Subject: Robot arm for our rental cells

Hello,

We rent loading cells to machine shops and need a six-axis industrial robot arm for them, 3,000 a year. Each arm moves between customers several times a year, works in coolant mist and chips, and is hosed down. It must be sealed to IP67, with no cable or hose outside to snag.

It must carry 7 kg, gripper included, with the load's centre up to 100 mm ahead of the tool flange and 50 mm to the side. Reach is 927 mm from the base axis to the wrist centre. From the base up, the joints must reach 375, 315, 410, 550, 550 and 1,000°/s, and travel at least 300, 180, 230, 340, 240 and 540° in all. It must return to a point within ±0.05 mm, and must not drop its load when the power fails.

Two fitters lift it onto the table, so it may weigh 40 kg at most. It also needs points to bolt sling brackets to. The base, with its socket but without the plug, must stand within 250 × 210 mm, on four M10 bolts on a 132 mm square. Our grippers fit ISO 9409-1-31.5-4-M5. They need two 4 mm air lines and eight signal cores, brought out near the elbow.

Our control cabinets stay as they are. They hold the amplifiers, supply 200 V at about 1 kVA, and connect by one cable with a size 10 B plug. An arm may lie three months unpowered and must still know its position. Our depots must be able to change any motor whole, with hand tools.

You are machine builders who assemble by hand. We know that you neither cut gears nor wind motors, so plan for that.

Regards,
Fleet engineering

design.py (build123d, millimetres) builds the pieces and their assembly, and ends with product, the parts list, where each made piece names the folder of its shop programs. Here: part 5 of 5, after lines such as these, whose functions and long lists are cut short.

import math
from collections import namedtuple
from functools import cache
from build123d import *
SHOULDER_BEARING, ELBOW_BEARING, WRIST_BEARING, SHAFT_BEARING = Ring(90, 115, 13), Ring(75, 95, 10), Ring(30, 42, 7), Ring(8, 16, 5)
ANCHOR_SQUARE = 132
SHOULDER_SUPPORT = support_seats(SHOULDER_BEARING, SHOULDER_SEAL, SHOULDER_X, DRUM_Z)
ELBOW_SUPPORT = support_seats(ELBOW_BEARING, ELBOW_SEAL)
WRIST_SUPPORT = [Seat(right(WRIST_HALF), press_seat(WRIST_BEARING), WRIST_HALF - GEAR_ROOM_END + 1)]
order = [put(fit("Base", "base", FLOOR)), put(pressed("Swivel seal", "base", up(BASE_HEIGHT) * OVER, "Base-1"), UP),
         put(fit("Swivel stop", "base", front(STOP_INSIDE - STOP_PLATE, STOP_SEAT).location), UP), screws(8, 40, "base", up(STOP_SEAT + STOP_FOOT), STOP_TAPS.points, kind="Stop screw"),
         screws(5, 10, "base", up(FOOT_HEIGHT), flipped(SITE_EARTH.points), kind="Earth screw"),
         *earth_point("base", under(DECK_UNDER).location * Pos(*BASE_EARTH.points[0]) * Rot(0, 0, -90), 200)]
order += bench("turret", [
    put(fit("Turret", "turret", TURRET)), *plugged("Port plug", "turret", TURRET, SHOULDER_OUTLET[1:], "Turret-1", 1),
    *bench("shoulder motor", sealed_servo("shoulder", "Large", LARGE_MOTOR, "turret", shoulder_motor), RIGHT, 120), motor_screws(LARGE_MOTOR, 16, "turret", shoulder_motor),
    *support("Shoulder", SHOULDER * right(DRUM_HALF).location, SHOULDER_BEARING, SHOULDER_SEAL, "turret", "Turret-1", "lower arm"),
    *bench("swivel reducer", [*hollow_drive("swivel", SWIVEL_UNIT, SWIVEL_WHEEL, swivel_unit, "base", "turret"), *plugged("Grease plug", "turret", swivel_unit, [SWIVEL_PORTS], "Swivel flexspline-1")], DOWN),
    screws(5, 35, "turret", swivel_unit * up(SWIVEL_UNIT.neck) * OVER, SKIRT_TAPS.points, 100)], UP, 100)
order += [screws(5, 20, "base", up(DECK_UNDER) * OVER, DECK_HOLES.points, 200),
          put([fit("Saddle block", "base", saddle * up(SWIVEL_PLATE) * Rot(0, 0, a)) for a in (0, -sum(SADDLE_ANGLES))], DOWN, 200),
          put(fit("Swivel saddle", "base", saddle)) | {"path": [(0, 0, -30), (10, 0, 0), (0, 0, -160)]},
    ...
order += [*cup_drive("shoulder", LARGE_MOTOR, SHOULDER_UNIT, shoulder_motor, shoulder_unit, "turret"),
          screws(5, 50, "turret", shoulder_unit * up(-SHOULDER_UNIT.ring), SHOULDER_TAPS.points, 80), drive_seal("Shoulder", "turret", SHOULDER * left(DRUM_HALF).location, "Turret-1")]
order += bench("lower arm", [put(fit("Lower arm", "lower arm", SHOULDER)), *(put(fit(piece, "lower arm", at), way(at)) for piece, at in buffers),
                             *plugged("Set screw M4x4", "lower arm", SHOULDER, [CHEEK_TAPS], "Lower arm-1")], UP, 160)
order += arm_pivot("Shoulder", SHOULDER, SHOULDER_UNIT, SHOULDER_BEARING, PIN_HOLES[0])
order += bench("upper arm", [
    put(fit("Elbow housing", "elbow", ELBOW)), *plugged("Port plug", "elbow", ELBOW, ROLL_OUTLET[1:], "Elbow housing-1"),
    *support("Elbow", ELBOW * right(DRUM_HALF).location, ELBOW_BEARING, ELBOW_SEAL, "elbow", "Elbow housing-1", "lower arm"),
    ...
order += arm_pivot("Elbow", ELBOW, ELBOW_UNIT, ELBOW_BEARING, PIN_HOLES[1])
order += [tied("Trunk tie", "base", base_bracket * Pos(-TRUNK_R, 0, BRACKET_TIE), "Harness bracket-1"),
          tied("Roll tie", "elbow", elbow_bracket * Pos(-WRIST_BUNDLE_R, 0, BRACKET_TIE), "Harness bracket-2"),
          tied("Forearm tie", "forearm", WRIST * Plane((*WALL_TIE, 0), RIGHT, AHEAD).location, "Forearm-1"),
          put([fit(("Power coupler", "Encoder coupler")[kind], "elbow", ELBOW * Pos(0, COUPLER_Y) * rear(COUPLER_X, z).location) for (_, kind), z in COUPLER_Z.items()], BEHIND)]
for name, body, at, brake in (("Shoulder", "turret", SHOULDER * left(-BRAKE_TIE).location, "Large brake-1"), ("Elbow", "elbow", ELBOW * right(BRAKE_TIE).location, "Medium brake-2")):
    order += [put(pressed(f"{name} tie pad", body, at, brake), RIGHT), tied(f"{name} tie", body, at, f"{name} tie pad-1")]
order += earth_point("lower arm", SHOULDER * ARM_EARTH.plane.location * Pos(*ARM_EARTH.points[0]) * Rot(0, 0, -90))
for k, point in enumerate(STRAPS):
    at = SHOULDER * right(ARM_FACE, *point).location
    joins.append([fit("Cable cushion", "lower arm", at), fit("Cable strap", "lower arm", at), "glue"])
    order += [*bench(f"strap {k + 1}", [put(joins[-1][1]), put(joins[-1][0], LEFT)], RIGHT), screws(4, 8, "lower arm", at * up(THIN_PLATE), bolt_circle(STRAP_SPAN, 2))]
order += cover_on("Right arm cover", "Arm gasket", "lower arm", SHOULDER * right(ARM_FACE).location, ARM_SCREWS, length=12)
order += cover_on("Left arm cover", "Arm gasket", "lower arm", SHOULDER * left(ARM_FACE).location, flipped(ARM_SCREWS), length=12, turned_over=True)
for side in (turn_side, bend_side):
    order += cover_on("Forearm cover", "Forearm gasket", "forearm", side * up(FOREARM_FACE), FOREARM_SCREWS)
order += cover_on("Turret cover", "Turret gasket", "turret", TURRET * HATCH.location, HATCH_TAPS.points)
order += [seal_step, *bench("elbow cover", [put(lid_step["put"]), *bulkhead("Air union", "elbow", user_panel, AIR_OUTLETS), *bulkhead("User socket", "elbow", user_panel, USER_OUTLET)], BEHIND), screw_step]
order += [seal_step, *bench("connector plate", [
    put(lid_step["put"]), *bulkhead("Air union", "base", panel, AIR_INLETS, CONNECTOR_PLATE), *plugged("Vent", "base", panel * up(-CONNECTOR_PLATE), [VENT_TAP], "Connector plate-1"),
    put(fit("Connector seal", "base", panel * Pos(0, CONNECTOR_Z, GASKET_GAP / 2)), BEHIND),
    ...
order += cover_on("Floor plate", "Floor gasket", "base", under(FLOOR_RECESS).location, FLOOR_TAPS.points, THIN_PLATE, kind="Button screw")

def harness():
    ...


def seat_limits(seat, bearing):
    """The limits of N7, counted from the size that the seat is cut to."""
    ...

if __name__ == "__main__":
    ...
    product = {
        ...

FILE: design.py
        # All rails come from the controller's cabinet through the main connector:
        #   motor power: one three-phase amplifier an axis, 200 V; 4.4 A (14 A peak) for axis 2, 2.5 A (9 A) for axes 1 and 3, 1 A (3.5 A) for axes 4 to 6
        #   brakes: one 24 V output an axis, 0.3 A. Phases, earth and the brake pair share each motor's orange lead (0.5 mm2 in the 5 mm leads, 0.25 mm2 in the 4 mm ones)
        #   encoders: 5 V, 0.15 A each, a serial pair to its amplifier, and the backup pair, in each motor's green lead
        #   user lines: 24 V, 2 A in the grey lead to the elbow's socket, and two air tubes, 6 bar
        # Backup: 3.6 V, 0.3 mA from the battery through the board's diodes (red and black wires) to the connector's back, where the six encoder leads take it up.
        # The connector: 18 phases in the 16 A module; 12 serial lines, two 5 V pairs, 6 brakes and their return, and 8 user lines in the 4 A module. Shared cores are spliced behind it
        # For a new belt 1 the modules unclip from their frame and pass through its loop; for a new belt 4 the wrist leads part at their couplers.
        # Earth: from the frame's two leading terminals a 1.5 mm2 lead each to the base and the lower arm, and the motors' earth cores to turret, elbow housing and forearm.
        # Fuses and overload trips are in the cabinet. The stop buttons and their two contactors are there too, and cut motor and brake power.
        "cables": harness(),
        "order": order,
        "show": [
            {"move": {"swivel": -50, "shoulder": 42, "elbow": -8, "bend": -40}, "seconds": 1.2},
            {"move": {"shoulder": 58, "elbow": -4, "bend": -28, "turn": 90}, "seconds": 0.7},
            {"move": {"shoulder": 10, "elbow": 0, "bend": -80}, "seconds": 0.8},
            {"move": {"swivel": 70, "shoulder": -15, "elbow": -20, "roll": 90, "bend": 60, "turn": -90}, "seconds": 1.4},
            {"move": {"shoulder": 30, "elbow": 35, "bend": 20, "turn": -280}, "seconds": 0.9},
            {"move": {"swivel": 0, "shoulder": 0, "elbow": 0, "roll": 0, "bend": 0, "turn": 0}, "seconds": 1.2},
        ],
        "carries": [{"on": ["Tool flange-1"], "newtons": 69}],
        "stands": False,
        "mounted": ["Base-1"],
        "tolerances": {"Turret": seat_limits(SHOULDER_SUPPORT[0], SHOULDER_BEARING), "Elbow housing": seat_limits(ELBOW_SUPPORT[0], ELBOW_BEARING),
                       "Wrist housing": seat_limits(WRIST_SUPPORT[0], WRIST_BEARING)},
        "spec": {"grams": 34000, "volts": 200, "watts": 1000, "ip": 67, "mates": [["Tool flange-1", "PCD 31.5"], ["Base-1", f"holes {ANCHOR_SQUARE}"]]},
    }
